Automotive and white-goods plants need a floor-standing six-axis industrial robot arm that moves heavy pressings and castings between presses, fixtures and pallets. Today two people and a hoist do this work, slowly and close to the tools. The arm works two shifts in a dry hall with dust and an oily film. The controls stand in a separate cabinet.

The arm arrives by fork truck and bolts to the cell's steel frame. Grippers of an existing standard fit its tool face, and two air lines must reach the wrist. Reducers and motors can be greased or changed on site.

The maker is a machine works that machines, assembles and tests. It has no budget for dies, and two fitters with one hoist must be able to put any joint together.

| Item | Target or limit |
|---|---|
| Volume | 300 a year |
| Payload | 200 kg, centre up to 300 mm beyond the tool face |
| Reach, vertical axis to wrist centre | 2,570 mm nominal |
| Turn about the vertical | at least ±140° |
| Joint speeds | at least 45°/s for the first three, 80°/s for the wrist |
| Repeatability | ±0.3 mm |
| Reducer life at full load | 5,000 h |
| Mass with floor mounting | 1,700 kg at most |
| Floor area of the fixed part | 1,150 × 1,050 mm at most |
| Supply | 380 V, 10 kVA |
| Protection | IP40 |
| Tool face | ISO 9409-1-125-6-M10 |
| Cell frame | four M24 threads, 930 × 380 mm apart |
| Air | two 12 mm hoses, 6 bar |
| Works cost without cabinet | €18,000 |

**Design reasoning**

**What 200 kg does at full stretch**

I start at the tool and work back. With the flange 290 mm from the wrist centre, the load's centre lies 590 mm from axis 5: 200 × 9.81 × 0.59 = 1,158 N m. The wrist's own weight brings that to about 1,215 N m, on axis 4 as well.

For the reach I take 420 mm from axis 1 to the shoulder, a lower arm of 900 mm, and a forearm of 1,200 mm set 360 mm off the elbow axis. That gives 420 + 900 + √(1,200² + 360²) = 2,573 mm. The offset has a purpose: motor 4 lies in a hood of 150 mm radius above an elbow drum of 190 mm radius, and 340 mm just fits inside 360. In line, the two drives would want the same space.

With the links' weight, I estimate 5,150 N m on axis 3 and 10,350 N m on axis 2.

**Ten kilonewton metres at the shoulder**

My largest shoulder reducer is rated at 7,000 N m, so axis 2 needs help. Lifting 10,350 N m at 52°/s (0.91 rad/s) through 80% efficiency would also take 11.8 kW, more than the whole supply. A counterweight giving 6,000 N m at 0.6 m would weigh about 1,020 kg, which the mass limit rules out.

I choose a spring cylinder on trunnions behind the shoulder. Its rod pulls on a pin 280 mm from axis 2. The pin is nearest the trunnions with the arm about 10° forward of upright, and the rod draws out by up to 258 mm from there. Two nested springs give 55 N/mm and 21.6 kN at full stretch. With a lever of 0.279 m that is 6.0 kN m. The worst moment left over the range is about 6,500 N m.

**Six drives**

Every joint gets a bought cycloidal reducer whose own bearings carry the link, so I machine no large bearing seats. Each axis gives what the weaker of motor and reducer gives.

| Axis | Worst weight, N m | Rated / peak, N m | Speed, °/s |
|---|---|---|---|
| 1 | none | 4,000 / 9,800 | 63 |
| 2 | 6,500 | 6,600 / 16,500 | 52 |
| 3 | 5,150 | 4,900 / 12,250 | 52 |
| 4 | 1,215 | 1,300 / 3,300 | 94 |
| 5 | 1,215 | 1,225 / 3,060 | 101 |
| 6 | none with a centred load | 735 / 1,960 | 133 |

On axis 2 a 35 N m motor through 236:1 gives 35 × 236 × 0.8 = 6,600 N m. Axis 3 exceeds its rating, which holds for 6,000 h at 90°/s. At 52°/s the same life allows 4,900 × (90/52)^0.3 = 5,780 N m, so I hold the speed there.

**Keeping the middle of axis 1 open**

A motor on axis 1 would be simplest, but twelve cables and two hoses must pass there. I use a hollow reducer with a 90 mm guide tube, and stand the motor 170 mm off centre on a 24:112 gear pair. Pilots and bores are toleranced to keep the backlash between 0.06 and 0.50 mm. At worst that is 0.50/140/43 × 2,570 = 0.21 mm of lost motion at the wrist centre.

One lug on the turret flange meets a polyurethane buffer on either side, one degree beyond ±160°. A run into it at full speed gives about 140 kN at 368 mm, or 52 kN m. The eighteen M16 that join flange and turret stand on a 600 mm circle, outside the 572 mm base drum, so a key reaches them from below.

**A wrist that carries its motors**

Motors 5 and 6 could sit behind the elbow and drive through concentric shafts and bevel gears. That would keep cables off the forearm, but it adds shafts, bearings and matched gears, and the cost aim decides against it. Motor 5 goes across the forearm and drives axis 5 by an 8 mm pitch toothed belt; motor 6 stands in the wrist. Together they weigh 23.5 kg and cost axis 3 roughly 240 N m, a twentieth of its rating.

**Hollow castings, plain sheet**

At 300 a year, sand patterns pay and dies do not. Base, turret, cheek, lower arm and elbow housing are ductile iron. Forearm, belt cover and wrist housing are aluminium A356, because they hang furthest out. Only seats and faces are milled.

The lower arm is a closed box 135 mm deep and 246 mm wide at the waist, with 10 mm walls. Even the full 10,350 N m would bend it to only about 23 MPa there, since the core windows lie near the neutral line; a run into its stop, 125 kN at 255 mm, makes that about 70, against a yield of 310. The stop lugs are the hard part: they stand on walls thickened to 16 mm with 25 mm root fillets. Eighteen M12 and six M16 hold the arm to each reducer. By friction they carry about 33 kN m, twice the drive's peak.

The base spreads its load through eight M20 into a 25 mm plate, which picks up the frame's four M24. Pockets of 113 × 107 mm take the forks.

**Cables and hoses**

Each motor has one power and one encoder cable, unbroken from two sockets on the base. Between the clamps of base and deck they lie in a free 1.2 m loop that takes the twist of axis 1. From there clamps lead the bundle outside the arm, where it can be changed. The clamps stand on laser-cut, bent 6 mm brackets, which cost no tooling; I size them for a 200 N pull. IP40 needs no gasket on a milled face, so the connector lid closes on one. The base's drum has a rough rim 5 mm clear of the plate, and a wire could pass there into the cable room. A strip of cellular rubber in a 3 mm groove of the plate closes this gap: it is 12 mm high when free and is pressed to 8, so it follows the casting. Six 6 mm holes drain the reducer's well into the same room; a sintered bronze disc in each lets oil through and stops whatever is larger than 0.1 mm. As the strip closes the way out, this oil gathers on the plate. It would have to stand 15 mm deep, about 3.6 litres, to reach the connector box, and is wiped up whenever the arm is lifted to change the harness.

**Order of building**

The turret takes its pinion, then the turntable and base. The harness goes in while the base is open from below; then the rubber strip is laid in the plate's groove and the pedestal bolted down over it. The balancer is hung in the turret, the lower arm screwed on, the rod jacked out and its pin fitted, and the cheek closes the balancer in. Elbow, forearm and wrist follow. A hoist for the whole arm, about 1,290 kg, lifts every part; whether the maker's does has to be asked. Grease plugs are reached from outside, those of axis 5 with the belt cover off and the one in the tool face with the gripper off, and slots in the motor plate tension the belt. Motors 1 to 5 are changed from outside, with the links propped as their brakes go too, motor 6 after its reducer; a reducer needs the link beyond it off.

**Check against the brief**

| Target | Verdict |
|---|---|
| 200 kg at 300 mm | To be tested. Axis 3 is 5% over its 90°/s rating; axes 2 and 5 have 1 to 2% in hand, on estimated weights; the moments must be summed again with final masses and the springs' tolerance |
| Reach 2,570 mm | Met as a nominal figure: 2,573 mm by the links, 2,569 mm level with the arm at its 85° limit |
| ±140° | Met, ±160° |
| Speeds | Met joint by joint, 52 and 94°/s at the slowest, but not where the supply limits axes 2 and 3 together; the motors then run above rated speed, so full torque is not continuous |
| ±0.3 mm | To be tested |
| 5,000 h | To be tested with starts and stops; under the load's weight alone axis 5 is worst: 6,000 × 90/101 × (1,225/1,215)^(10/3) = 5,500 h |
| 1,700 kg | Met. I budgeted 1,100 kg for the arm and 180 for the plate; summing the pieces gives about 1,290 for the arm, so some 1,470 together |
| Floor area | Met, 1,006 × 920 mm over the socket levers |
| 380 V, 10 kVA | Missed if axes 2 and 3 lift their worst loads together at full speed: (6,500 + 5,150) × 0.91 / 0.8 = 13.3 kW. The cabinet must then hold both to 39°/s at most, below the 45°/s asked for, or be given a larger supply; to be tested over a real cycle |
| IP40 | Missed at the base: the guide tube is open at the top, and the cable room below it opens into the connector box. Before release the turret's deck needs a cover over the tube that turns with the cables. Still to be worked out is how it closes to less than 1 mm round twelve cables and two hoses, with the clamp's bracket standing over the tube's mouth |
| Tool face, frame, air | Met: 125 mm circle, four 26 mm holes 930 × 380 mm apart, two 12 mm lines. Which class of M24 holds the 52 kN m of axis 1's stop is still to be calculated |
| €18,000 | Not costed; castings, belt drive and bent brackets serve it. Quotes and working hours must be added up before release |
| 300 a year | Sand patterns and laser cutting suit it; whether the works has the hours for it isn't shown and must be worked out |

One weak spot I can't accept: a full-speed run into a lower-arm stop is estimated at 305 MPa at a point, against a yield of 310, and a lug that breaks lets a loaded arm run on. Before release the lugs need heavier roots, sized by a new stress calculation and proved by running the loaded arm into each stop; the added iron eats into the little that axis 2 has in hand. The model doesn't have these changes yet: it still shows the lugs with their present roots, and it lacks the tube cover that IP40 needs.

Two more weak spots stay open. The springs work close to their allowed stress, so their fatigue life must be calculated before release, and if it falls short, longer springs of thicker wire with more coils are needed, in a longer barrel. At the ends of axes 1, 3 and 5 the cables flex on five to six diameters where seven and a half is advised, so the harness is a wearing part until wider loops or more flexible cables put that right. A flexing test must still set how often it is changed, and each change means lifting the arm off its plate, since the loop in the base is fitted from below.

design.py (build123d, millimetres) builds the pieces and their assembly, and ends with product, the parts list, where each made piece names the folder of its shop programs. Its other words: bodies: what moves as one, the first standing still; joins: how the copies of a body hold; joints: a tree, each at 0 in the pose drawn; flexible: thin and springy; loops: pins that close a linkage; couples: gears, screws, belts and cables; springs: their two ends; order: each copy with the way it comes from, and how far; show: about six seconds of the product at work; stands: false if it is held, hung or bolted down; mounted: what a wall, door or bench holds; yearly: how many are made in a year; spec: the ratings, loads, sizes and flows of such a product; drives: what moves each axis; tools: tool points with their payload; unit: two parts of one bought reducer or screw; harnesses: wires and cables with their ends, holds and runs, cut to length; tolerances: datums, sizes and fits that matter, by piece. Part 1 of 5:

FILE: design.py
"""Six-axis industrial robot arm: 200 kg payload, 2,570 mm reach, spring balancer, motor of axis 5 in the forearm and of axis 6 in the wrist."""

import math
from bisect import bisect
from collections import namedtuple
from functools import cache
from itertools import accumulate

from build123d import *


UP, DOWN, REAR, FRONT, FAR, NEAR = (0, 0, 1), (0, 0, -1), (1, 0, 0), (-1, 0, 0), (0, 1, 0), (0, -1, 0)
ORIGIN = (0, 0, 0)
PITCH = {3: 0.5, 4: 0.7, 5: 0.8, 6: 1, 8: 1.25, 10: 1.5, 12: 1.75, 16: 2, 20: 2.5, 24: 3}  # ISO 261 coarse
CLEAR = {3: 3.4, 4: 4.5, 5: 5.5, 6: 6.6, 8: 9, 10: 11, 12: 13.5, 16: 17.5, 20: 22}  # ISO 273 medium
HEAD = {3: (5.5, 2.5), 4: (7, 3), 5: (8.5, 4), 6: (10, 5), 8: (13, 6), 10: (16, 8), 12: (18, 10), 16: (24, 14), 20: (30, 17)}  # ISO 4762: head, key
WASHERS = {"Washer M8": (8.4, 16, 1.6), "Washer M10": (10.5, 20, 2), "Washer M20": (21, 37, 3), "Thick washer": (10.5, 25, 4)}  # ISO 7089 and DIN 7349, 300 HV
BONDED_SEALS = {8: (8.7, 10.6, 14, 1), 12: (12.7, 14.6, 18, 1.5)}  # lip, inside and outside of the steel ring, thickness: they seal the heads of the draw bolts
STOCK, DRAFT, LEAD_IN, PLAY = 3, 1.5, 1, 0.02  # machining stock, foundry draft, chamfer of seats, play of pilots (H7/h7)
EDGE_BREAK = 0.4  # cut edges that a hand meets are broken by so much in the programs
TIGHT = 0.014  # interference of bearing seats: about k5 on ground shafts, and a transition fit in housings, where a keeper or the next piece holds the ring

# Machined features. "way" points out of the metal, toward the spindle.
Seat = namedtuple("Seat", "name at way d depth island mouth", defaults=(0, 0))  # round pocket with its floor at "at"; mouth: height of a fit's lead-in
Flat = namedtuple("Flat", "name at way w h depth")  # faced pad
Slot = namedtuple("Slot", "name at way along length width depth")  # with round ends
Scallops = namedtuple("Scallops", "name points way at d depth")  # seats behind a flange, cut from its rim by a disc of that diameter with its centre on each point
Holes = namedtuple("Holes", "name points way d depth kind fine", defaults=("drill", None))  # kind: drill, deep, tap, ream or sink; fine: a pitch that is not the coarse one


def frame(at, way=UP, x=None):
    return Plane(origin=at, z_dir=way, x_dir=x or (FAR if abs(Vector(way).X) > 0.99 else REAR)).location


def spot(place, *point):
    return (place * Pos(*point)).position


def heading(place, *way):
    return spot(place, *way) - place.position


def polar(radius, angle):
    return radius * math.cos(math.radians(angle)), radius * math.sin(math.radians(angle))


def circle(at, way, d, count, start=0):
    """Points on a bolt circle; count may be a list of angles."""
    angles = count if isinstance(count, list) else [360 * k / count for k in range(count)]
    return [spot(frame(at, way), *polar(d / 2, start + a)) for a in angles]


# ---- Skeleton and pose
PLATE_L, PLATE_W, PLATE_T, PLATE_CORNER, PLATE_CHAMFER, ANCHOR_D = 1000, 920, 25, 8, 0.5, 26
SHOULDER_X, SHOULDER_Z = -420, 720
ARM_L, ARM_LEAN = 900, 36
ELBOW_OFFSET, FOREARM_L, FLANGE_Z = 360, 1200, 290
RANGES = {1: (-160, 160), 2: (-85 - ARM_LEAN, 0), 3: (-80 + ARM_LEAN, 105 + ARM_LEAN), 4: (-180, 180), 5: (-95 - 90, 95 - 90), 6: (-360, 360)}
OVERRUN = 1  # degrees from the end of a range to its buffer
# Polyurethane blocks on cast lugs stop the loaded arm from full speed within three fifths of their thickness: 2,300 J with 140 kN on axis 1, 1,850 J with 125 kN on axis 2, 1,150 J with 87 kN on axis 3
Buffer = namedtuple("Buffer", "length width thickness screws")
LARGE_BUFFER, SMALL_BUFFER, BUFFER_PLATE = Buffer(90, 60, 60, 50), Buffer(70, 50, 45, 34), 6
ZERO_D, ZERO_DEPTH = 8, 14  # a mastering pin passes through a reamed hole in each link of a joint when it stands at its zero

# ---- Bought drives
Motor = namedtuple("Motor", "square corner flange body cap_d cap pilot circle screw shaft shaft_l key hub seal socket")
LARGE = Motor(180, 230, 18, 320, 112, 55, 114.3, 200, 12, 35, 79, 10, 60, (60, 80, 8), 108)  # 5.5 kW, 180 flange
SMALL = Motor(130, 165, 12, 195, 90, 50, 110, 145, 8, 22, 55, 6, 40, (40, 62, 7), 82)  # 2 kW, 130 flange
LONG = SMALL._replace(body=230)  # 3.8 kW, 130 flange
PILOT_H, SEAL_DEPTH, HUB_GAP = 5, 10, 8  # motor pilot; lip seal and input hub before the motor's flange
DRAW_GRIP, SHAFT_THREAD, END_GAP = 30, 25, 3  # a bolt in the shaft's end (DIN 332 D) draws each input gear tight; its room in the reducer is this much deeper
# ring: the O-ring in the output face, inside its screws; case, output: bolt circles (circle, count, screw, first angle); pin, zero: (circle, angle) of the carrier's clocking pin and the case's mastering hole
Reducer = namedtuple("Reducer", "d flange pilot rear carrier height ring case output pin zero", defaults=(None,))
CLUSTERS = (60, 180, 300)
TURNTABLE = Reducer(485, 35, 426, 33, 360, 100, 115, (456, 24, 12, 7.5), [(310, 18, 16, 10)], (310, 0))  # axis 1
MAIN = Reducer(370, 25, 328, 45, 280, 82, 135, (349, 24, 12, 7.5),
               [(240, [c + 13 * (k - 2.5) for c in CLUSTERS for k in range(6)], 12, 0), (180, [c + a for c in CLUSTERS for a in (-10, 10)], 16, 0)], (240, 120))  # axis 3
SHOULDER = MAIN._replace(d=395, pilot=353, case=(374, 24, 12, 7.5))  # axis 2
ROLL = Reducer(296, 100, 248, 9, 236, 108, 163, (270, 12, 10, 15), [(200, 12, 12, 15)], (200, 0), (262, 0))  # axis 4
WRIST = Reducer(222, 55, 170, 9, 150, 62, 73, (203, 16, 8, 11.25), [(112, 12, 10, 15)], (112, 180), (164, 90))  # axis 6
TILT = WRIST._replace(output=[(124, 18, 10, 10)], pin=(96, 180), zero=(172, 225))  # axis 5
PIN_D, PIN_L, PIN_HOLE = 8, 24, 8.5  # clocking pins, ISO 2338, half their length in the reducer; the pilot does the centring
WRIST_SINK = 10  # depth of the counterbores in a wrist reducer's case
CORD, GROOVE_W, GROOVE_DEPTH = 3, 4, 2.4  # O-rings to ISO 3601 and their grooves
PIVOT, PIVOT_RIM, PIVOT_BALL = (50, 75, 35), 28, 66  # spherical plain bearing GE 50 UK-2RS, ISO 12240
PINION_BEARING, BELT_BEARING, TAIL_BEARING = (40, 80, 18), (25, 52, 15), (15, 35, 11)  # 6208, 6205, 6202 to ISO 15
TUBE_SEAL, BELT_SEAL = (100, 120, 12), (30, 42, 7)  # DIN 3760
PLUG_THREAD, PLUG_PITCH = 10, 1  # screw plugs to DIN 908
TAPER_THREAD, TAPER_PITCH, TAPER_L, GREASE_WAY = 16, 1.5, 10, 14  # flush taper plugs to DIN 906, and the passage behind them
DOWEL_D, DOWEL_L, TOOLING_D = 12, 30, 6
CLIP_GROOVE, CLIP_T = (37.5, 1.85), 1.75  # DIN 471 for a shaft of 40
KEEPER_D, KEEPER_T, KEEPER_CIRCLE, KEEPER_BORES = 114, 2, 98, {"Pinion keeper": 70, "Belt keeper": 46}  # plates that shut outer rings in

# ---- Base
BASE_R, BASE_TOP, BASE_WALL, BASE_CLEAR = 286, 244, 10, 5
BASE_EYE_R, BASE_WEB_Z, CARRIER_1_Z, BASE_CONE_Z = 125, 123, 148, 188  # the seat of reducer 1 hangs in a cone that meets the wall at this height
GUTTER_Z = CARRIER_1_Z + 6  # the drained floor of the reducer's well
STRIP_R, STRIP_SINK, SCREEN_T = (278, 286), 3, 3  # a rubber strip in a groove of the plate closes the gap below the drum, and a porous disc each drain hole
FOOT_H, FOOT_SEAT_Z = 62, 45
FOOT = [(230, -75), (505, -112, 30), (540, -72, 30), (540, 72, 30), (505, 112, 30), (230, 75)]  # along the diagonal
FOOT_POCKET = [(280, -70, 6), (448, -92, 15), (448, 92, 15), (280, 70, 6), (292, 0, 250)]
FOOT_KEEL, FOOT_KEEL_W = [(385, 53), (452, 26), (452, 53)], 26  # inside the pocket: the rib is fed through it from the toe
FOOT_RIB = [(270, 50), (450, 50), (304, 135, 80), (270, 235)]
FOOT_PAD_R, FOOT_ANGLES = 492, (45, 135, 225, 315)
FOOT_BOLTS = [(sx * a, sy * b) for sx in (1, -1) for sy in (1, -1) for a, b in ((390, 305), (305, 390))]
ANCHORS = [(x, y) for x in (-465, 465) for y in (-190, 190)]
LOCATORS, LOCATOR_D, LOCATOR_H, LOCATOR_SHANK = [polar(FOOT_PAD_R, a) for a in FOOT_ANGLES[::2]], 16, 13, 12  # two pins, DIN 6321, set the base on its plate by a hole and a slot
FORK_L, FORK_Y, FORK_Z, FORK_WALL = 220, (262, 415), (75, 200), 9
BOX_X, BOX_W, BOX_TOP, BOX_WALL = 460, 256, 182, 10
BOX_Z = (BASE_CLEAR + BOX_TOP) / 2
LID_T = 4
LID_SCREWS = [(y, BOX_Z + z) for y in (-116, 0, 116) for z in (-77, 77)]
STOP_R, STOP_Z, STOP_PAD, STOP_PAD_Z, STOP_TOP = 368, 227, (328, 432, -112, 112), 193, 258  # the buffers of axis 1, and the pad and block that carry them
RING_LUG_R, RING_LUG_T, RING_LUG_Z, RING_EAR_Z, ZERO_1_R = (292, 415), 64, 206, 263, 346
STOP_ANGLE, STOP_BACK = 180 - RANGES[1][1] - OVERRUN, LARGE_BUFFER.thickness + RING_LUG_T / 2
GREASE_1_ANGLE, GREASE_1_Z, GREASE_RING = 160, (BASE_WEB_Z + CARRIER_1_Z) / 2, 14  # grease goes in through the base and the carrier, and leaves by the turret's deck
GREASE_1_IN, GREASE_1_WAY = (*polar(BASE_R, GREASE_1_ANGLE), GREASE_1_Z), (*polar(1, GREASE_1_ANGLE), 0)
SOCKETS, SOCKET_CUT, SOCKET_SCREWS = [(-38, BOX_Z), (38, BOX_Z)], (35, 110), [(x, y) for x in (-16, 16) for y in (-65, 65)]  # size 24 B housings, EN 175301-801
SHELL_W, SHELL_L, SHELL_FLANGE_L, LEVER_W, MODULE_PITCH = 43, 120, 140, 57, 14.7  # size 24 B, its width over the locking levers, and the pitch of its six module places
POWER_MODULES, SIGNAL_MODULES = [(6, 3, 1)] * 3 + [(4, 3, 2)] * 2 + [(2.5, 4, 3)], [(2, 4, 2)] * 6  # for each place: contact, columns, rows
AIR_INLETS, BULKHEAD_D, UNION_L, INSERT_L = [(-90, 144), (90, 144)], 20, 20, 12
BOARD_AT, BOARD_W, BOARD_H, BOARD_T, STANDOFF_H = (82, 85), 44, 56, 1.6, 8
BOARD_HOLES = [(x, y) for x in (-17, 17) for y in (-23, 23)]
BATTERY_AT, BATTERY_H, BATTERY_SCREWS = (-82, 94), 21, [(-17, 0), (17, 0)]
EARTH_AT, BASE_EARTH, EARTH_LUG_T = (0, 148), (BOX_X - 12, -93, 40), 1.2

# ---- Turret flange, turret and the gears of axis 1
RING_R, RING_Z, RING_PARTING, RING_RIM_Z, RING_TOP = 319, 248, 283, 286, 288
NOTCHES, NOTCH_CIRCLE, NOTCH_W, NOTCH_Z, NOTCH_START = 18, 600, 36, 272, 10  # the heads lie outside the base's drum: a straight key reaches each as axis 1 brings it round to the front
TURRET_PILOT, TURRET_R, DECK_Z, DECK_T = 520, 315, 350, 12
TURRET_SPIGOT, FOOT_RING = TURRET_PILOT - PLAY, 530
MODULE, GEAR_TEETH, PINION_TEETH, GEAR_Z, GEAR_W, BACKLASH = 2.5, 112, 24, 294, 25, 0.14
GEAR_CIRCLE, GEAR_SCREWS, GEAR_WEB, GEAR_PILOT = 176, 6, 12, 130
BOSS_Z, PINION_TOP, SPACER_L, BEARING_FLOAT = 336, 516, 34, 0.4  # the faces of both bosses in the gear room; the pinion runs in two bearings
BEARING_STACK = 2 * PINION_BEARING[2] + SPACER_L
PINION_SEAL_Z, TOWER_FLOOR_Z = BOSS_Z + BEARING_STACK + 11, 424
MOTOR_1_ANGLE, MOTOR_1_Z = 66, 615
MOTOR_1_XY = polar(MODULE * (GEAR_TEETH + PINION_TEETH) / 2, MOTOR_1_ANGLE)
COUPLING_D, COUPLING_HUB, COUPLING_SLIT, COUPLING_SCREW_X, KEY_OVER = 82, 30, 22, -28, 3  # keys DIN 6885 A
COUPLING_ENDS = (LARGE.shaft_l - COUPLING_HUB, MOTOR_1_Z - PINION_TOP + COUPLING_HUB)  # from the motor's flange
COUPLING_SCREWS = [(COUPLING_SCREW_X, 10, z + s * COUPLING_SLIT / 2) for z, s in zip(COUPLING_ENDS, (1, -1))]
TOWER_PLUG = (MOTOR_1_XY[0] - COUPLING_SCREW_X, MOTOR_1_XY[1] + 64, MOTOR_1_Z - COUPLING_SCREWS[1][2])  # the key reaches the lower clamp screw through it
DECK_PLUG = (-120, -110, DECK_Z)
TUBE_BORE, TUBE_CIRCLE, TUBE_FLANGE, TUBE_L = 90, 134, 8, 212
TUBE_PILOT, TUBE_SPIGOT_L, TUBE_TRACK_Z, TUBE_CONE = 104, 20, 176, (2.6, 10)  # a spigot centres the tube in the carrier; a cone of 15 degrees leads the lip onto its ground track
DRUM_RIM, CASE_Y, DRUM_FLOOR_Y, MOTOR_Y, DRUM_END_Y = 5, -105, -57, -20, 96  # the drums of shoulder and elbow
SHOULDER_DRUM_R, ELBOW_DRUM_R = SHOULDER.d / 2 + DRUM_RIM, MAIN.d / 2 + DRUM_RIM
DRUM_BACK_Y, DRUM_PLUG, DRUM_PASSAGE = -44, (0, -36, -145), 72
TURRET_PARTING, RIB_Y, NECK_Y = 34, (25, 57), (-55, 92)
TRUNNION_X, TRUNNION_Z, BALANCER_Y, TRUNNION_SPAN, CHEEK_T = 375, 688, -115, 135, 50
CHEEK_Y, RIB_BOSS_Y = BALANCER_Y - TRUNNION_SPAN, BALANCER_Y + TRUNNION_SPAN
CHEEK_FACE_Y = CHEEK_Y - CHEEK_T
CAP_Y = (RIB_BOSS_Y + CHEEK_T + 1, CHEEK_FACE_Y - 1)
RIB = [(-250, 340), (318, 340), (338, 470, 80), (470, 656, 92), (470, 783, 92), (20, 783, 900), (-330, 850), (-330, 560)]
RIB_POCKETS = [[(158, 368, 20), (303, 368, 20), (308, 500, 40), (388, 580, 15), (270, 610, 60), (270, 764, 20), (158, 764, 20)],
               [(-84, 634, 15), (145, 634, 15), (145, 764, 20), (15, 765, 300), (-84, 784, 15)], [(-98, 385, 10), (-98, 562, 15), (-198, 580, 15), (-190, 460, 100)]]
RIB_WINDOW, RIB_WINDOW_D, RIB_POST = (-163, 664), 118, (138, TURRET_PARTING, 822)
ARCH = [(-76, 355, 12), (62, 355), (62, 455, 50), (-8, 542, 30), (-76, 542, 36)]
NECK = [(-566, 596), (-280, 336, 50), (-280, 304), (-225, 304), (-225, 340), (-84, 340), (-212, 446, 150), (-238, 700)]
NECK_POCKET = [(-438, 505, 10), (-274, 356, 20), (-126, 356, 10), (-226, 439, 150), (-243, 600, 10), (-326, 514, 190)]
NECK_WALL, NECK_RECESS, NECK_WINDOW, NECK_WINDOW_D = 13, 10, (-272, 458), 40  # the neck is a closed box, cored through a window in each side
NECK_FLARES, NECK_ROOT = ((34, 435), (36, 490)), 12  # each side spreads so far toward the deck from that height, and ends in a fillet
LEDGE_X, LEDGE_Z, LEDGE_T = (-250, 322), (332, 402), 30
CHEEK = [(-256, 338, 12), (328, 338, 12), (347, 470, 80), (476, 655, 100), (476, 789, 100), (130, 789, 125), (100, 538, 115), (-232, 520, 125)]
CHEEK_POCKET = [(-222, 412, 10), (322, 412, 10), (333, 478, 60), (412, 592, 12), (290, 610, 60), (280, 773, 12), (145, 773, 108), (114, 524, 125), (-205, 505, 70)]
CHEEK_SCREWS, CHEEK_DOWELS, CHEEK_SCREW_Z, CHEEK_SINK = (-200, -90, 20, 130, 240), (-145, 185), 380, 18  # the dowels only set the cheek on, and the screws hold it by friction
CHEEK_KNOB = (265, CHEEK_FACE_Y - 14, 657)
CAP_D, CAP_T, CAP_CIRCLE = 176, 10, 146
NECK_BOSS = (-365, 0, 335)

# ---- Lower arm: x along it from axis 2, y forward, z outward
ARM_Z, ARM_PARTING, ARM_WALL, ARM_EDGE = (150, 285), 200, 10, 14
SHOULDER_R, WAIST_R, ELBOW_R = 204, 123, 171
ARM_SEAT_Z, ARM_FLOOR_Z = MAIN.height - CASE_Y, 215
ARM_PADS, ARM_PAD_Z, ARM_WINDOWS = (238, 660), 293, (385, 545)
CRANK_R, CRANK_ANGLE, LUG_R, LUG_Z, PIN_CIRCLE, PIN_HEAD = 280, -102, 66, 225, 80, 8
CRANK = polar(CRANK_R, CRANK_ANGLE)
PIN_SHANK, PIN_THREAD, PIN_PITCH, PIN_RELIEF, PIN_NUT = 60, 45, 1.5, (42.7, 3), (65, 12)  # a self-locking round nut clamps the eye's bearing to the pin's shoulder
PULLER_THREAD = 20
REAR_LUG_ANGLE, FRONT_LUG_ANGLE, LUG_Y = 39, 177, (-103, -58)
ARM_ROOT_Z, ARM_POSTS = ARM_Z[0] + 2, [(252, 288, -40, 50), (652, 676, -62, 18)]  # the stop lugs go on through the arm as posts
STOP_ROOT, SOLE_T, STOP_SOLES = 25, 16, [(150, 310, -50, 70), (485, 800, -85, 62)]  # each stop lug ends in a fillet, on a thicker wall that ties it to its hub
STOP_2_R, STOP_2_Z, STOP_2_ANGLE, STOP_2_T, STOP_3_R, STOP_3_Z = 255, 74, 21, 64, 233, 81
STOP_2_TIP, STOP_3_TIP = STOP_2_Z - LARGE_BUFFER.width / 2 - 2, STOP_3_Z - SMALL_BUFFER.width / 2 - 2
STOP_3_FLANKS = [(REAR_LUG_ANGLE - RANGES[3][1] - OVERRUN - 90 + ARM_LEAN, -1), (FRONT_LUG_ANGLE - RANGES[3][0] + OVERRUN - 90 + ARM_LEAN, 1)]
SHOULDER_LUG_ANGLE, SHOULDER_LUG_Y = 90 - ARM_LEAN - RANGES[2][0] + OVERRUN + STOP_2_ANGLE, LARGE_BUFFER.width / 2 - STOP_2_Z
ZERO_2_R, ZERO_3_R, ZERO_3_ANGLE, EAR_GAP, EAR_R = 262, 238, 185.5, 4, 15  # at zero the lower arm is upright and the forearm level
LUG_AT_STOP = polar(CRANK_R, 90 - ARM_LEAN + CRANK_ANGLE - OVERRUN)
DECK_BUFFER = (round(SHOULDER_X + LUG_AT_STOP[0]), -188, round(SHOULDER_Z + LUG_AT_STOP[1] - LUG_R - LARGE_BUFFER.thickness) - 3)

# ---- Elbow housing: from axis 3
HOOD_R, HOOD_WALL, HOOD_FACE_X, HOOD_INSIDE_X, MOTOR_4_X, CASE_4_X = 150, 9, -218, -187, -177, -320
HOOD_SIDE = [(HOOD_FACE_X - 6, 520), (HOOD_FACE_X - 6, 225, 60), (-168, 60), (150, 60), (150, 150), (88, 202, 100), (-8, 300, 200), (-36, 400, 150), (-36, 520)]
HOOD_PAD_Y, HOOD_PAD_Z, HOOD_EDGE = -154, ELBOW_OFFSET + 154, 4
HOOD_TAPS_X, HOOD_TAPS = -178, (190, 200)
GREASE_4_X, GREASE_4_OUT = MOTOR_4_X - 21, Rot(0, 0, 300) * frame((ROLL.d / 2 - 3, 0, 14), REAR)  # floor of the grease room, and the outlet at the far end of the case

# ---- Forearm and wrist: from the wrist centre
FOREARM_END = FOREARM_L + CASE_4_X
FOREARM_ROWS = [(146, 112, 180, -96, 96, 3), (190, 50, 180, -106, 106, 2.6), (260, -62, 165, -114, 114, 2.3), (350, -114, 140, -119, 119, 2.1), (490, -114, 118, -114, 114, 2),
                (640, -108, 108, -108, 108, 2), (740, -114, 114, -114, 114, 2), (795, -124, 124, -124, 124, 2), (830, -135, 135, -135, 135, 2), (860, -146, 146, -146, 146, 2)]
FOREARM_ROOM = [(168, 102, 160, -80, 80, 2.8), (205, 60, 160, -90, 90, 2.5), (270, -50, 150, -100, 100, 2.2), (350, -101, 127, -107, 107, 2.1), (490, -102, 106, -102, 102, 2),
                (640, -96, 96, -96, 96, 2), (740, -101, 101, -101, 101, 2), (820, -104, 104, -104, 104, 2), (900, -105, 105, -105, 105, 2)]
FOREARM_SEAT_X, SEAT_STOCK, SEAT_R, POCKET_D, POCKET_L = 850, 2, 122, 38, 62  # the seats reach in to this radius
SCALLOP_D, SCALLOP_W = 70, 5  # no tool reaches the seats from the front, so they run out a little beside their pockets
BELT_PITCH, BELT_TEETH, BELT_W, PULLEY_TEETH, PULLEY_Y, PULLEY_L = 8, 115, 30, 30, 208, 38  # HTD 920-8M-30
PULLEYS = {"Motor pulley": (SMALL.shaft, SMALL.key, FRONT), "Reducer pulley": (BELT_BEARING[0], 8, FAR)}  # bore, key, side of the set screw
BELT_LAND, BELT_BACK, BELT_TOOTH = 0.69, 1.55, [(0.96, 3.17), (1.77, 2.61), (2.37, 1.56), (2.9, 0)]  # ISO 13050 H8M
MOTOR_5_X = BELT_PITCH * (BELT_TEETH - PULLEY_TEETH) / 2
NOSE_R, NOSE_Y, NOSE_BORE = 123, -122, 184
SIDE_R, SIDE_L, SIDE_Y, CASE_5_Y = 128, 346, (108, 192), 162
FOREARM_PAD_Y = -126
COVER_H, COVER_WALL, COVER_SEAT = 64, 5, 8
COVER_SCREWS = [(x, z) for x in (10, 173, 336) for z in (-117, 117)] + [(-117, 0), (SIDE_L + 117, 0)]
MOTOR_PLATE, MOTOR_PLATE_SCREWS, TENSION = (192, 186, 10), [(x, y) for x in (-74, 74) for y in (-73, 73)], 6
CARTRIDGE_D, CARTRIDGE_RING, CARTRIDGE_T = 76, 80, 12
CARRIER_5_Y = CASE_5_Y - WRIST.height
TAIL_GAP = 1  # the input shaft of axis 5 is located in the cartridge; its tail runs in the wrist housing, in a bearing that floats so far each way
WRIST_R, WRIST_WALL, WRIST_FACE_Y, WRIST_INSIDE_Y, WRIST_TOP = 127, 12, 105, 78, 201
SCOOP, SCOOP_R, WRIST_PAD_Y = (-132, -12), 103, -129
CASE_6_Z, MOTOR_6_Z, ADAPTER_D = 207, 145, 182
CARRIER_6_Z = CASE_6_Z + WRIST.height
ADAPTER_R, GREASE_6_Z = 84, 32  # grease goes in through the neck and the adapter, and leaves by the tool flange
TOOL_D, TOOL_CIRCLE, TOOL_PILOT, TOOL_SINK = 160, 125, 80, 11  # ISO 9409-1-125-6-M10
TOOL_T, TOOL_PLUG_Z = FLANGE_Z - CARRIER_6_Z, 10

# ---- Balancer: z from the trunnions toward the rod eye
BARREL_D, BARREL_WALL, BARREL_END = 240, 10, 355
SADDLE_D, SADDLE_T, SADDLE_DROP, TRUNNION_FLOAT = 100, 8, 12, 0.6  # each trunnion sits on the full wall with a 6 mm fillet all round; the barrel floats between its caps
BARREL_BORE, BARREL_SCREWS, END_PLATE_T, END_CAP_H, END_CAP_CIRCLE, SPRING_SEAT = BARREL_D - 2 * BARREL_WALL, 8, 12, 46, 130, 348
ROD_D, ROD_THREAD, ROD_L, PISTON_T, HEAD_L = 40, 24, 760, 20, 70  # rod between its shoulders
HEAD_SQUARE, HEAD_CORNER, HEAD_RIM = 170, 35, 10
EYE_R, EYE_L, EYE_T = 54, 78, 50
EYE_LOCK_X = EYE_L - 22
BARREL_PLUG = (0, 1 - BARREL_D / 2, -40)
HEAD_WAIST, HEAD_ROOM_Z = (148, 14), 36  # diameter and length of the waist behind the square
BUSH_D, BUSH_L, BUSH_BORE, BUSH_FLANGE, BUSH_RIM, BUSH_CIRCLE, BUSH_SINK = 50, 34, ROD_D + 0.05, 88, 14, 70, 6.5  # screwed into the head from outside, so that it can be changed with the rod jacked out
WIPER, GREASE_GROOVE, NIPPLE_Z, NIPPLE_THREAD = (ROD_D, 50, 5, 8), (ROD_D + 3, 5), -10, 6  # wiper to ISO 6195 B; the groove lies so far behind the bush's flange
BAND_W, BAND_T, BAND_Z = 9.7, 2.5, -5  # the piston's guide band, in a groove to ISO 10766
BAND_GROOVE = BARREL_BORE - 2 * BAND_T - 0.2
SPRINGS = {"Outer spring": (23, 212, 13.25, 825), "Inner spring": (18, 158, 16.5, 750)}  # wire, outside, active coils, free length: 55 N/mm together, 7.3 to 21.6 kN
OUTER_GUIDE_R, INNER_GUIDE_R, SPRING_STEP = 82, 60, 10  # two steps on piston and head centre the springs; the inner spring stands on the first

# ---- Where the links stand
ON_BASE = Pos(0, 0, PLATE_T)
ON_SHOULDER = ON_BASE * Pos(SHOULDER_X, 0, SHOULDER_Z)
ON_ARM = ON_SHOULDER * frame(ORIGIN, NEAR) * Rot(0, 0, 90 - ARM_LEAN)
ON_ELBOW = Pos(spot(ON_ARM, ARM_L, 0, 0))
ON_WRIST = ON_ELBOW * Pos(-FOREARM_L, 0, ELBOW_OFFSET)
ROD_PIN_AT, TRUNNION_AT = spot(ON_ARM, *CRANK, -BALANCER_Y), spot(ON_BASE, TRUNNION_X, BALANCER_Y, TRUNNION_Z)
ON_BALANCER = frame(TRUNNION_AT, (ROD_PIN_AT - TRUNNION_AT).normalized(), FAR)
EYE_Z = (ROD_PIN_AT - TRUNNION_AT).length
PISTON_Z = EYE_Z - EYE_L - ROD_L
SPRING_L = {"Outer spring": SPRING_SEAT - PISTON_Z, "Inner spring": SPRING_SEAT - PISTON_Z - 2 * SPRING_STEP}
ON_LID = ON_BASE * frame((BOX_X, 0, 0), REAR)


def on_flank(r, angle, side, back, z, root):
    """A buffer's place on the drafted flank of a lug that grows from z = root. The flank lies so far back, to that side of the radius at that angle."""
    return Rot(0, 0, angle) * Pos(r, side * back, root) * Rot(-side * math.copysign(DRAFT, z - root), 0, 0) * frame((0, 0, z - root), (0, -side, 0))


BASE_BUFFERS = [on_flank(STOP_R, s * STOP_ANGLE, -s, STOP_BACK, STOP_Z, STOP_PAD_Z) for s in (1, -1)]
SHOULDER_BUFFER = on_flank(STOP_2_R, STOP_2_ANGLE, -1, LARGE_BUFFER.thickness, STOP_2_Z, ARM_ROOT_Z)
ELBOW_BUFFERS = [Pos(ARM_L, 0, 0) * on_flank(STOP_3_R, angle, side, SMALL_BUFFER.thickness, STOP_3_Z, ARM_ROOT_Z) for angle, side in STOP_3_FLANKS]

# ---- Harness brackets: x along the bend, the foot runs along y, the leg rises along z
Bracket = namedtuple("Bracket", "x0 x1 foot holes leg width skew leg_holes hole_d bend", defaults=(44, 0, None, CLEAR[8], 8))
BRACKET_T, HARD_BEND, BRACKET_SCREW = 6, 14, 8  # the two longest brackets are of S355, which needs the wider bend
CLAMP_IN, CLAMP_H, CLAMP_W, CLAMP_THREAD, HOSE_EYE, HOSE_H = 22, 33, 36, 12, 24, 22
CLAMP_BORES = {"Large clamp": 41, "Middle clamp": 33, "Small clamp": 23, "Wrist clamp": 17}
BRACKETS = {"Arm bracket": Bracket(-22, 22, 146, [(0, 35), (0, 125)], 165, skew=22),
            "Loop bracket": Bracket(-34, 22, 76, [(-11, 30), (11, 30), (-22, 64), (0, 64)], 275, skew=50, bend=HARD_BEND),
            "Side bracket": Bracket(-48, 48, 52, [(-32, 32), (32, 32)], 130),
            "Cheek bracket": Bracket(-120, 22, 92, [(x, y) for x in (-105, -84) for y in (28, 78)], 145),
            "Tail bracket": Bracket(-22, 170, 54, [(112, 28), (156, 28)], 125),
            "Short bracket": Bracket(-22, 22, 44, [(-11, 30), (11, 30)], 70),
            "Deck bracket": Bracket(-22, 22, 47, [(-11, 35), (11, 35)], 55),  # its threads lie outside the seat of the tube's seal
            "Air bracket": Bracket(-52, 52, 40, [(-30, 28), (30, 28)], 100, 104, 0, [(-34, 76, BULKHEAD_D + 0.5), (-4, 76, BULKHEAD_D + 0.5)]),
            "Wrist stay": Bracket(-16, 16, 56, [(0, 28), (0, 46)], 230, 32, -15, hole_d=CLEAR[6], bend=HARD_BEND)}
ARM_BRACKETS = [frame((x, 95, ARM_PAD_Z), UP, FRONT) for x in ARM_PADS]
LOOP_BRACKET = Pos(ARM_L + 121, -14, ARM_FLOOR_Z) * Rot(0, 0, 60)
HOOD_BRACKET, TOP_BRACKET = frame((-145, HOOD_PAD_Y, ELBOW_OFFSET), NEAR, DOWN), frame((-115, 0, HOOD_PAD_Z), UP, FAR)
FOREARM_BRACKET = frame((MOTOR_5_X + 80, FOREARM_PAD_Y, 0), NEAR, DOWN)
CHEEK_BRACKET, TAIL_BRACKET, RIB_BRACKET = frame((15, CHEEK_FACE_Y, 428), NEAR, REAR), frame((420, CHEEK_FACE_Y, 468), NEAR, FRONT), frame((436, RIB_Y[0], 505), NEAR, FRONT)
BASE_BRACKET, DECK_BRACKET = frame((0, -224, 128), DOWN), frame((-4, -33, DECK_Z + 13), UP, FRONT)
MOTOR_BRACKET, MIDWAY_BRACKET = frame((-58, RIB_Y[1], 552), FAR, FRONT), frame((195, RIB_Y[0], 440), NEAR, FRONT)
AIR_BRACKET = frame((0, WRIST_PAD_Y, 92), NEAR, REAR)
STAY_ON_BRACKET = frame((34, 0, 80), NEAR, FRONT)
WRIST_STAY = AIR_BRACKET * STAY_ON_BRACKET


def bracket_screws(name, place, z=0):
    return [spot(place, x, y, z) for x, y in BRACKETS[name].holes]


def bracket_taps(name, place, depth=15):
    return Holes("bracket screws", bracket_screws(name, place), tuple(round(v) for v in heading(place, *UP)), BRACKET_SCREW, depth, "tap")


def plug_taps(points, way, depth, name="grease plugs"):
    return Holes(name, points, way, PLUG_THREAD, depth, "tap", PLUG_PITCH)


def taper_port(at, way, length=0):
    return [Holes("grease plug", [at], way, TAPER_THREAD, TAPER_L + 5, "tap", TAPER_PITCH), *[Holes("grease passage", [at], way, GREASE_WAY, length, "deep")] * bool(length)]


def buffer_screws(buffer, z=0):
    return [(s * buffer.screws / 2, 0, z) for s in (1, -1)]


def buffer_taps(buffer, places):
    return [Holes("buffer screws", [spot(place, *p) for p in buffer_screws(buffer)], heading(place, *UP), 8, 13, "tap") for place in places]


def zero_hole(at, way, depth=ZERO_DEPTH):
    return Holes("mastering hole", [at], way, ZERO_D, depth, "ream")


def pin_hole(at, way, d, angle=0, pressed=False):
    """The hole for the clocking pin that stands at that angle on the face opposite."""
    return Holes("clocking pin", circle(at, way, d, [-angle]), way, *((PIN_D, PIN_L / 2, "ream") if pressed else (PIN_HOLE, PIN_L / 2 + 1)))


def bolts(at, way, pattern):
    d, count, _, start = pattern
    return circle(at, way, d, count, start)


def beneath(at, way, depth):
    return Vector(at) - Vector(way) * depth


def fit(name, at, way, d, depth):
    """A bore with a lead-in, from its mouth at "at"."""
    return Seat(name, beneath(at, way, depth), way, d, depth + 0.5, 0, depth)


def grease_port(at, way, length):
    return [Seat("plug face", at, way, 20, 12), plug_taps([at], way, 12), Holes("grease passage", [at], way, 8, length)]


def motor_seat(m, at, way, wall, passage):
    """Face, pilot, seal seat, passage and threads for a motor."""
    return [Seat("motor face", at, way, m.corner + 16, STOCK + 2), fit("motor pilot", at, way, m.pilot, PILOT_H + 1),
            fit("seal seat", beneath(at, way, PILOT_H + 1), way, m.seal[1], SEAL_DEPTH + m.seal[2] - PILOT_H - 1),
            Seat("input passage", beneath(at, way, wall + STOCK + 1), way, passage, wall),
            Holes("motor screws", circle(at, way, m.circle, 4, 45), way, m.screw, m.screw + 9, "tap")]


def drum_cuts(r, x, z):
    plug, face = Vector(x, 0, z) + DRUM_PLUG, (x, CASE_Y, z)
    return [Seat("reducer face", face, NEAR, r.d + 2 * DRUM_RIM + 4, STOCK + 3), fit("reducer pilot", face, NEAR, r.pilot, DRUM_FLOOR_Y - CASE_Y),
            Holes("reducer screws", bolts(face, NEAR, r.case), NEAR, 12, 24, "tap"), pin_hole(face, NEAR, r.case[0]), *motor_seat(LARGE, (x, MOTOR_Y, z), FAR, MOTOR_Y - DRUM_FLOOR_Y, DRUM_PASSAGE),
            Seat("plug face", plug, FAR, 24, STOCK + 2), plug_taps([plug], FAR, 28)]


def trunnion_cuts(y, way, depth):
    at = (TRUNNION_X, y, TRUNNION_Z)
    return [Seat("cap face", at, way, CAP_D + 10, STOCK + 2), fit("trunnion bore", at, way, PIVOT[1], depth), Holes("cap screws", circle(at, way, CAP_CIRCLE, 4), way, 8, 14, "tap")]


# ---- What is machined on each piece
BASE_CUTS = [*[Seat("foot pad", (*polar(FOOT_PAD_R, a), 0), DOWN, 220, STOCK + 1) for a in FOOT_ANGLES],
             Seat("screw face", (0, 0, BASE_WEB_Z), DOWN, 352, STOCK + 1, 268), Holes("locating hole", [(*LOCATORS[0], 0)], DOWN, LOCATOR_D, LOCATOR_H + 3, "ream"),
             Slot("locating slot", (*LOCATORS[1], 0), DOWN, (*polar(1, FOOT_ANGLES[0]), 0), LOCATOR_D + 6, LOCATOR_D + 3 * PLAY, LOCATOR_H + 2),
             Seat("rim of the pilot", (0, 0, CARRIER_1_Z + 8), UP, 390, STOCK + 1), fit("carrier pilot", (0, 0, CARRIER_1_Z + 8), UP, TURNTABLE.carrier, 8),
             Holes("carrier screws", bolts((0, 0, CARRIER_1_Z), UP, TURNTABLE.output[0]), UP, CLEAR[16], 30), pin_hole((0, 0, CARRIER_1_Z), UP, *TURNTABLE.pin),
             Holes("grease inlet", circle((0, 0, CARRIER_1_Z), UP, TURNTABLE.output[0][0], [GREASE_1_ANGLE]), UP, 8, 12), zero_hole((ZERO_1_R, 0, STOP_TOP), UP),
             *[Seat("bolt seat", (x, y, FOOT_SEAT_Z), UP, 42, FOOT_H - FOOT_SEAT_Z + 1) for x, y in FOOT_BOLTS], Holes("foot bolts", [(x, y, 0) for x, y in FOOT_BOLTS], DOWN, CLEAR[20], FOOT_SEAT_Z + 1),
             Holes("jacking threads", circle((0, 0, FOOT_H), UP, 2 * FOOT_PAD_R - 60, 4, 45), UP, 12, 24, "tap"),
             Flat("lid face", (BOX_X, 0, BOX_Z), REAR, BOX_W + 60, BOX_TOP + 60, STOCK + 1), Holes("lid screws", [(BOX_X, y, z) for y, z in LID_SCREWS], REAR, 6, 15, "tap"),
             Seat("earth point", BASE_EARTH, REAR, 28, 12.5), Holes("earth screw", [BASE_EARTH], REAR, 6, 15, "tap")]
BASE_TAPS = [*buffer_taps(LARGE_BUFFER, BASE_BUFFERS), bracket_taps("Short bracket", BASE_BRACKET), *taper_port(GREASE_1_IN, GREASE_1_WAY, BASE_R - TURNTABLE.output[0][0] / 2 + 5)]
TOOLING = {"Base": Holes("drain and tooling holes", circle((0, 0, GUTTER_Z), UP, 402, 6, 30), UP, TOOLING_D, 27, "ream"),
           "Turret flange": Holes("tooling holes", circle((0, 0, RING_PARTING), UP, NOTCH_CIRCLE - 10, 6, 2 * NOTCH_START), UP, TOOLING_D, RING_PARTING - RING_Z),
           "Turret": Holes("tooling holes", circle((0, 0, RING_TOP + 26), UP, NOTCH_CIRCLE, [40, 80, 120, 140, 260, 280]), UP, TOOLING_D, 31),
           "Cheek": Holes("tooling holes", [(x, CHEEK_FACE_Y, z) for x, z in ((-180, 435), (200, 435), (170, 730), (280, 560))], NEAR, TOOLING_D, 14),
           "Lower arm": Holes("tooling holes", [(*polar(226, CRANK_ANGLE + a), LUG_Z - 3) for a in (-17, 17)] + [(x, 0, ARM_Z[1]) for x in ARM_WINDOWS], UP, TOOLING_D, 73),
           "Elbow housing": Holes("tooling holes", [(x, LUG_Y[1], z) for x, z in ((-250, 32), (-205, 62), (185, 180), (125, 183))], FAR, TOOLING_D, 47),
           "Centre gear": Holes("tooling holes", circle((0, 0, GEAR_W), UP, 252, 4, 45), UP, TOOLING_D, GEAR_W + 1)}
NOTCH_POINTS = circle((0, 0, NOTCH_Z), DOWN, NOTCH_CIRCLE, NOTCHES, NOTCH_START)
RING_CUTS = [Seat("reducer face", (0, 0, RING_Z), DOWN, TURNTABLE.d + 15, STOCK + 1), fit("reducer pilot", (0, 0, RING_Z), DOWN, TURNTABLE.pilot, TURNTABLE.rear + 4),
             *[Seat("screw seat", p, DOWN, 28, STOCK + 1) for p in NOTCH_POINTS], Holes("turret screws", NOTCH_POINTS, DOWN, CLEAR[16], RING_TOP - NOTCH_Z + 0.5, "sink"),
             Holes("reducer screws", bolts((0, 0, RING_Z), DOWN, TURNTABLE.case), DOWN, 12, 23, "tap"), pin_hole((0, 0, RING_Z), DOWN, TURNTABLE.case[0]),
             zero_hole((ZERO_1_R, 0, RING_RIM_Z), UP, RING_RIM_Z - RING_EAR_Z + 1), Holes("turret pin", [(NOTCH_CIRCLE / 2, 0, RING_TOP)], UP, PIN_D, PIN_L / 2, "ream"),
             Seat("top of the spigot", (0, 0, RING_TOP + 5), UP, 2 * TURRET_R + 3, STOCK + 1), Seat("turret face", (0, 0, RING_TOP), UP, 2 * TURRET_R + 4, 5.5, TURRET_SPIGOT, 5),
             Seat("O-ring groove", (0, 0, RING_TOP - GROOVE_DEPTH), UP, FOOT_RING + 2 * CORD, GROOVE_DEPTH + 0.1, TURRET_SPIGOT)]
SHOULDER_EAR = (SHOULDER_X, EAR_GAP - STOP_2_TIP, SHOULDER_Z + ZERO_2_R)
DECK_TAPS = [*buffer_taps(LARGE_BUFFER, [Pos(DECK_BUFFER)]), bracket_taps("Deck bracket", DECK_BRACKET), *[bracket_taps("Short bracket", b) for b in (MOTOR_BRACKET, MIDWAY_BRACKET)],
             bracket_taps("Tail bracket", RIB_BRACKET), *taper_port(DECK_PLUG, UP)]
TURRET_CUTS = [Seat("foot", (0, 0, RING_TOP), DOWN, 2 * TURRET_R + 10, STOCK + 1), fit("foot pilot", (0, 0, RING_TOP), DOWN, TURRET_PILOT, 7),
               Holes("flange screws", circle((0, 0, RING_TOP), DOWN, NOTCH_CIRCLE, NOTCHES, NOTCH_START), DOWN, 16, 30, "tap"), pin_hole((0, 0, RING_TOP), DOWN, NOTCH_CIRCLE),
               Seat("centre boss", (0, 0, BOSS_Z), DOWN, 156, STOCK + 1), fit("tube seal", (0, 0, BOSS_Z), DOWN, *TUBE_SEAL[1:]), Seat("tube passage", (0, 0, DECK_Z + 14), DOWN, 106, 17),
               Seat("pinion boss", (*MOTOR_1_XY, BOSS_Z), DOWN, KEEPER_D + 8, STOCK + 1), fit("pinion bearings", (*MOTOR_1_XY, BOSS_Z), DOWN, PINION_BEARING[1], BEARING_STACK + BEARING_FLOAT),
               Holes("keeper screws", circle((*MOTOR_1_XY, BOSS_Z), DOWN, KEEPER_CIRCLE, 4), DOWN, 6, 12, "tap"),
               fit("pinion seal", (*MOTOR_1_XY, BOSS_Z + BEARING_STACK + BEARING_FLOAT), DOWN, SMALL.seal[1], PINION_SEAL_Z - BOSS_Z - BEARING_STACK - BEARING_FLOAT),
               Seat("pinion passage", (*MOTOR_1_XY, TOWER_FLOOR_Z + 2), DOWN, 48, 10),
               Flat("motor 1 face", (MOTOR_1_XY[0], MOTOR_1_XY[1] + 17.5, MOTOR_1_Z), UP, 270, 216, STOCK + 4), fit("motor 1 pilot", (*MOTOR_1_XY, MOTOR_1_Z), UP, LARGE.pilot, 8),
               Holes("motor 1 screws", circle((*MOTOR_1_XY, MOTOR_1_Z), UP, LARGE.circle, 4, 45), UP, 12, 30, "tap"),
               Seat("plug face", TOWER_PLUG, FAR, 36, STOCK + 1), plug_taps([TOWER_PLUG], FAR, 24, "key hole"), zero_hole(SHOULDER_EAR, NEAR, 24),
               Holes("way for the mastering pin", [(SHOULDER_X, TURRET_PARTING, SHOULDER_EAR[2])], FAR, ZERO_D + 1, 50),
               Seat("post", RIB_POST, UP, 60, STOCK + 1), Holes("lifting thread", [RIB_POST], UP, 16, 30, "tap"),
               *drum_cuts(SHOULDER, SHOULDER_X, SHOULDER_Z), Flat("cheek face", (sum(LEDGE_X) / 2, CHEEK_Y, LEDGE_Z[0] + 48), NEAR, 660, 100, 30),
               Holes("cheek screws", [(x, CHEEK_Y, CHEEK_SCREW_Z) for x in CHEEK_SCREWS], NEAR, 16, LEDGE_T + 5, "tap"),
               Holes("cheek dowels", [(x, CHEEK_Y, CHEEK_SCREW_Z) for x in CHEEK_DOWELS], NEAR, DOWEL_D, DOWEL_L / 2, "ream"), *trunnion_cuts(CAP_Y[0], FAR, CHEEK_T + 3)]
CHEEK_CUTS = [Flat("joint face", (sum(LEDGE_X) / 2, CHEEK_Y, LEDGE_Z[1] - 38), FAR, 680, 88, STOCK + 1), Holes("dowels", [(x, CHEEK_Y, CHEEK_SCREW_Z) for x in CHEEK_DOWELS], FAR, DOWEL_D + 0.5, DOWEL_L / 2 + 1),
              Holes("screws", [(x, CHEEK_Y, CHEEK_SCREW_Z) for x in CHEEK_SCREWS], FAR, CLEAR[16], CHEEK_T - CHEEK_SINK + 1),
              *[Seat("counterbore", (x, CHEEK_FACE_Y + CHEEK_SINK, CHEEK_SCREW_Z), NEAR, 26, CHEEK_SINK + 1) for x in CHEEK_SCREWS], *trunnion_cuts(CAP_Y[1], NEAR, CHEEK_T + 1),
              Seat("trunnion relief", (TRUNNION_X, CHEEK_Y - 1, TRUNNION_Z), FAR, PIVOT[1] + 5, STOCK + 2), bracket_taps("Cheek bracket", CHEEK_BRACKET), bracket_taps("Tail bracket", TAIL_BRACKET),
              Holes("lifting thread", [CHEEK_KNOB], NEAR, 8, 15, "tap")]
ARM_CUTS = [*[cut for x in (0, ARM_L) for cut in (
                Seat("mouth", (x, 0, ARM_SEAT_Z - 12), DOWN, MAIN.carrier + 9, 30), fit("carrier pilot", (x, 0, ARM_SEAT_Z - 12), DOWN, MAIN.carrier, 12), Seat("screw face", (x, 0, ARM_FLOOR_Z), UP, 268, STOCK + 3),
                *[Holes("carrier screws", bolts((x, 0, ARM_SEAT_Z), DOWN, b), DOWN, CLEAR[b[2]], 32) for b in MAIN.output], pin_hole((x, 0, ARM_SEAT_Z), DOWN, *MAIN.pin), plug_taps([(x, 0, ARM_FLOOR_Z)], UP, 32))],
            zero_hole((ZERO_2_R, 0, STOP_2_TIP), DOWN), zero_hole(Vector(ARM_L, 0, STOP_3_TIP) + polar(ZERO_3_R, ZERO_3_ANGLE), DOWN),
            Seat("pin face", (*CRANK, LUG_Z), UP, 112, STOCK + 1), fit("pin bore", (*CRANK, LUG_Z), UP, PIN_SHANK, LUG_Z - ARM_Z[0] + 1), Holes("pin screws", circle((*CRANK, LUG_Z), UP, PIN_CIRCLE, 4), UP, 8, 15, "tap"),
            *[cut for b in ARM_BRACKETS for cut in (Flat("bracket pad", spot(b, 0, 80, 0), UP, 100, 230, STOCK + 1), bracket_taps("Arm bracket", b, 22))], bracket_taps("Loop bracket", LOOP_BRACKET)]
ARM_TAPS = [*buffer_taps(LARGE_BUFFER, [SHOULDER_BUFFER]), *buffer_taps(SMALL_BUFFER, ELBOW_BUFFERS)]
ELBOW_EAR = circle((0, EAR_GAP - STOP_3_TIP, 0), NEAR, 2 * ZERO_3_R, [ZERO_3_ANGLE + 90])[0]
ELBOW_TAPS = [Holes("threads for fittings", [(ELBOW_DRUM_R + 2, y, 0) for y in (15, 50)], REAR, 6, 16, "tap"),
              *[Holes("threads for fittings", [Vector(HOOD_TAPS_X, 0, ELBOW_OFFSET) + (0, *polar(HOOD_R, a))], (0, *polar(1, a)), 6, HOOD_WALL + 5, "tap") for a in HOOD_TAPS]]
HOOD_PLUG_SINK = 2
HOOD_PLUGS = {way: Vector(-201, 0, ELBOW_OFFSET) + Vector(way) * (HOOD_R - HOOD_PLUG_SINK) for way in (UP, NEAR)}

ELBOW_CUTS = [*drum_cuts(MAIN, 0, 0), zero_hole(ELBOW_EAR, NEAR, 24), Holes("way for the mastering pin", [(ELBOW_EAR.X, 0, ELBOW_EAR.Z)], FAR, ZERO_D + 1, 28),
              Flat("bracket pad", spot(HOOD_BRACKET, 0, 30, 0), NEAR, 110, 160, STOCK + 1), bracket_taps("Side bracket", HOOD_BRACKET, 22),
              Seat("axis 4 face", (HOOD_FACE_X, 0, ELBOW_OFFSET), FRONT, 2 * HOOD_R + 10, 8), fit("carrier pilot", (HOOD_FACE_X, 0, ELBOW_OFFSET), FRONT, ROLL.carrier, CASE_4_X + ROLL.height - HOOD_FACE_X),
              Holes("carrier screws", bolts((CASE_4_X + ROLL.height, 0, ELBOW_OFFSET), FRONT, ROLL.output[0]), FRONT, CLEAR[12], 30),
              pin_hole((CASE_4_X + ROLL.height, 0, ELBOW_OFFSET), FRONT, *ROLL.pin, pressed=True),
              zero_hole((HOOD_FACE_X, ROLL.zero[0] / 2, ELBOW_OFFSET), FRONT, 36), *motor_seat(LONG, (MOTOR_4_X, 0, ELBOW_OFFSET), REAR, MOTOR_4_X - GREASE_4_X, LONG.hub + 6),
              *[Seat("screw seat", p, REAR, 22, STOCK + 1) for p in bolts((HOOD_INSIDE_X, 0, ELBOW_OFFSET), REAR, ROLL.output[0])],
              Seat("top pad", spot(TOP_BRACKET, 0, 22, 0), UP, 100, STOCK + 2), bracket_taps("Short bracket", TOP_BRACKET, 20), *[cut for way, at in HOOD_PLUGS.items() for cut in grease_port(at, way, 93)]]
FOREARM_PLUGS = [(s * 30, SIDE_Y[1], s * 68) for s in (1, -1)]
FOREARM_CUTS = [Flat("cover face", (SIDE_L / 2, SIDE_Y[1], 0), FAR, SIDE_L + 2 * SIDE_R + 20, 2 * SIDE_R + 20, STOCK + 1),
                Seat("O-ring recess", (0, SIDE_Y[1] - GROOVE_DEPTH, 0), FAR, CARTRIDGE_RING + 2 * CORD, GROOVE_DEPTH + 0.1), fit("cartridge bore", (0, SIDE_Y[1] - GROOVE_DEPTH, 0), FAR, CARTRIDGE_D, 23),
                Holes("cartridge screws", circle((0, SIDE_Y[1], 0), FAR, KEEPER_CIRCLE, 4), FAR, 6, 13, "tap"), Holes("cover screws", [(x, SIDE_Y[1], z) for x, z in COVER_SCREWS], FAR, 6, 15, "tap"),
                Holes("motor plate screws", [(MOTOR_5_X + x, SIDE_Y[1], z) for x, z in MOTOR_PLATE_SCREWS], FAR, 8, 17, "tap"), plug_taps(FOREARM_PLUGS, FAR, 26),
                Flat("hub face", (0, SIDE_Y[0], 0), NEAR, 2 * SIDE_R + 16, 2 * SIDE_R + 40, STOCK + 2), Seat("reducer room", (0, CASE_5_Y, 0), NEAR, WRIST.d + 4, CASE_5_Y - SIDE_Y[0] + 1),
                fit("reducer pilot", (0, CASE_5_Y, 0), NEAR, WRIST.pilot, WRIST.rear + 1), Holes("reducer screws", bolts((0, CASE_5_Y, 0), NEAR, WRIST.case), NEAR, 8, 18, "tap"), pin_hole((0, CASE_5_Y, 0), NEAR, WRIST.case[0]),
                Flat("bracket pad", spot(FOREARM_BRACKET, 0, 32, 0), NEAR, 100, 150, STOCK + 1), bracket_taps("Side bracket", FOREARM_BRACKET, 17),
                Seat("flange face", (FOREARM_END, 0, 0), REAR, ROLL.d + 10, STOCK + 1), fit("flange pilot", (FOREARM_END, 0, 0), REAR, ROLL.pilot, ROLL.rear + 1),
                Holes("flange screws", bolts((FOREARM_END, 0, 0), REAR, ROLL.case), REAR, CLEAR[10], FOREARM_END - FOREARM_SEAT_X + 1), pin_hole((FOREARM_END, 0, 0), REAR, ROLL.case[0]),
                Scallops("screw seats", bolts((FOREARM_SEAT_X, 0, 0), REAR, (2 * SEAT_R + SCALLOP_D, *ROLL.case[1:])), REAR, (FOREARM_SEAT_X, 0, 0), SCALLOP_D, SCALLOP_W)]
COVER_CUTS = [Flat("rim", (SIDE_L / 2, 0, 0), DOWN, SIDE_L + 2 * SIDE_R + 20, 2 * SIDE_R + 20, STOCK + 1), Holes("screws", [(x, y, 0) for x, y in COVER_SCREWS], DOWN, CLEAR[6], COVER_SEAT + 1),
              Holes("screw seats", [(x, y, COVER_SEAT + 2) for x, y in COVER_SCREWS], UP, 12, 2, "sink")]
WRIST_CUTS = [Seat("axis 5 face", (0, WRIST_FACE_Y, 0), FAR, 2 * WRIST_R + 56, 25), fit("carrier pilot", (0, WRIST_FACE_Y, 0), FAR, WRIST.carrier, WRIST_FACE_Y - CARRIER_5_Y),
              fit("tail bearing", (0, CARRIER_5_Y, 0), FAR, TAIL_BEARING[1], TAIL_BEARING[2] + 2 * TAIL_GAP),
              Holes("carrier screws", bolts((0, CARRIER_5_Y, 0), FAR, TILT.output[0]), FAR, CLEAR[10], 26), Seat("screw face", (0, WRIST_INSIDE_Y, 0), NEAR, TILT.output[0][0] + 22, STOCK + 1),
              pin_hole((0, CARRIER_5_Y, 0), FAR, *TILT.pin), zero_hole(circle((0, WRIST_FACE_Y, 0), NEAR, TILT.zero[0], [TILT.zero[1]])[0], FAR, 31),
              Flat("bracket pad", spot(AIR_BRACKET, 0, 24, 0), NEAR, 160, 80, STOCK + 1), bracket_taps("Air bracket", AIR_BRACKET, 17),
              Seat("axis 6 face", (0, 0, WRIST_TOP), UP, WRIST.d + 10, STOCK + 1), fit("adapter pilot", (0, 0, WRIST_TOP), UP, ADAPTER_D, 12),
              Holes("reducer screws", bolts((0, 0, WRIST_TOP), UP, WRIST.case), UP, 8, 22, "tap"), pin_hole((0, 0, WRIST_TOP), UP, WRIST.case[0])]
NECK_HOLE = Holes("way to the grease plug", [(-WRIST.d / 2, 0, MOTOR_6_Z + GREASE_6_Z)], FRONT, 20, 27)
BARREL_CUTS = [Seat("breather face", BARREL_PLUG, NEAR, 30, 2), plug_taps([BARREL_PLUG], NEAR, 13, "breather")]
BARREL_TAPS = Holes("end plate screws", circle((0, 0, -BARREL_END), DOWN, BARREL_D - BARREL_WALL, BARREL_SCREWS, 22.5), DOWN, 5, 11, "tap")
LID_TAPS = [Holes("socket screws", [(x + u, y + v, LID_T) for x, y in SOCKETS for u, v in SOCKET_SCREWS], UP, 4, LID_T + 2, "tap"),
            Holes("board and battery", [(x + u, y + v, LID_T) for (x, y), holes in ((BOARD_AT, BOARD_HOLES), (BATTERY_AT, BATTERY_SCREWS)) for u, v in holes], UP, 3, LID_T + 2, "tap"),
            Holes("earth stud", [(*EARTH_AT, LID_T)], UP, 6, LID_T + 2, "tap")]
PLATE_TAPS = Holes("foot bolts", [(x, y, PLATE_T) for x, y in FOOT_BOLTS], UP, 20, PLATE_T + 5, "tap")
PLATE_PINS = Holes("locating pins", [(x, y, PLATE_T) for x, y in LOCATORS], UP, LOCATOR_SHANK, PLATE_T + 1, "ream")
PLATE_GROOVE = Seat("strip groove", (0, 0, PLATE_T - STRIP_SINK), UP, 2 * STRIP_R[1], STRIP_SINK + 0.5, 2 * STRIP_R[0])
EYE_OUTLINE = [(-EYE_R, -EYE_R, EYE_R - 1), (EYE_L, -EYE_R + 8, 6), (EYE_L, EYE_R - 8, 6), (-EYE_R, EYE_R, EYE_R - 8)]
EYE_CUTS = [fit("bearing seat", (0, 0, EYE_T / 2), UP, PIVOT[1] - 3 * TIGHT, (EYE_T + PIVOT_RIM) / 2), Seat("pin passage", (0, 0, -EYE_T / 2 - 0.5), UP, 68, 12), Holes("set screw", [(EYE_LOCK_X, 0, EYE_T / 2)], UP, 8, 16, "tap"),
            Seat("run-out", (EYE_L - 6, 0, 0), REAR, ROD_THREAD + 1, 7), Holes("rod thread", [(EYE_L - 6, 0, 0)], REAR, ROD_THREAD, 44, "tap")]
MOTOR_PLATE_CUTS = [fit("motor pilot", ORIGIN, DOWN, SMALL.pilot, MOTOR_PLATE[2] + 0.5), Holes("motor screws", circle(ORIGIN, DOWN, SMALL.circle, 4, 45), DOWN, 8, MOTOR_PLATE[2] + 3, "tap")]

# ---- Turned pieces: corners (radius, z) of the half section; a third number rounds the corner, or chamfers it if negative
GEAR_TIP, PINION_TIP, PINION_L = MODULE * (GEAR_TEETH + 2) / 2, MODULE * (PINION_TEETH + 2) / 2, PINION_TOP - GEAR_Z
PINION_SHOULDER, PINION_SEAT, JOURNAL_R = BOSS_Z - GEAR_Z, (PINION_BEARING[0] + TIGHT) / 2, (PIVOT[0] - 0.03) / 2
CLIP_Z, PINION_END = PINION_SHOULDER + BEARING_STACK, PINION_L - COUPLING_HUB - 4
JOURNAL_Z = TRUNNION_SPAN + 2 - BARREL_D / 2
CAP_SPIGOT = CAP_Y[0] - BALANCER_Y - BARREL_D / 2 - JOURNAL_Z - (PIVOT[2] + PIVOT_RIM) / 2 - TRUNNION_FLOAT
PIN_SHOULDER = PIVOT[2] / 2 - BALANCER_Y - LUG_Z
PIN_NUT_Z = PIN_SHOULDER - PIVOT[2]
PIN_END = PIN_NUT_Z - PIN_NUT[1] - 2.5
SPIGOT_R, TRACK_R = (TUBE_PILOT - PLAY) / 2, TUBE_SEAL[0] / 2
HEAD_SEAT_Z, BUSH_Z = SPRING_SEAT - BARREL_END, HEAD_L - BUSH_RIM
NIPPLE_AT = (HEAD_SQUARE / 2, 0, BUSH_Z + NIPPLE_Z)  # a grease gun reaches it over the rib when the arm leans forward
PROFILES = {
    "Centre gear": [(53, 4), (GEAR_PILOT / 2, 4), (GEAR_PILOT / 2, 0, -0.5), (GEAR_TIP, 0), (GEAR_TIP, GEAR_W), (53, GEAR_W)],
    "Pinion shaft": [(0, -2), (PINION_TIP, -2), (PINION_TIP, GEAR_W + 2), (24, GEAR_W + 2), (24, PINION_SHOULDER), (PINION_SEAT, PINION_SHOULDER), (PINION_SEAT, CLIP_Z + 14), (19, CLIP_Z + 18), (19, PINION_END),
                     (LARGE.shaft / 2 - 0.01, PINION_END), (LARGE.shaft / 2 - 0.01, PINION_L, -1), (0, PINION_L)],
    "Pinion spacer": [(20.1, 0, -0.5), (24, 0, -0.5), (24, SPACER_L, -0.5), (20.1, SPACER_L, -0.5)],
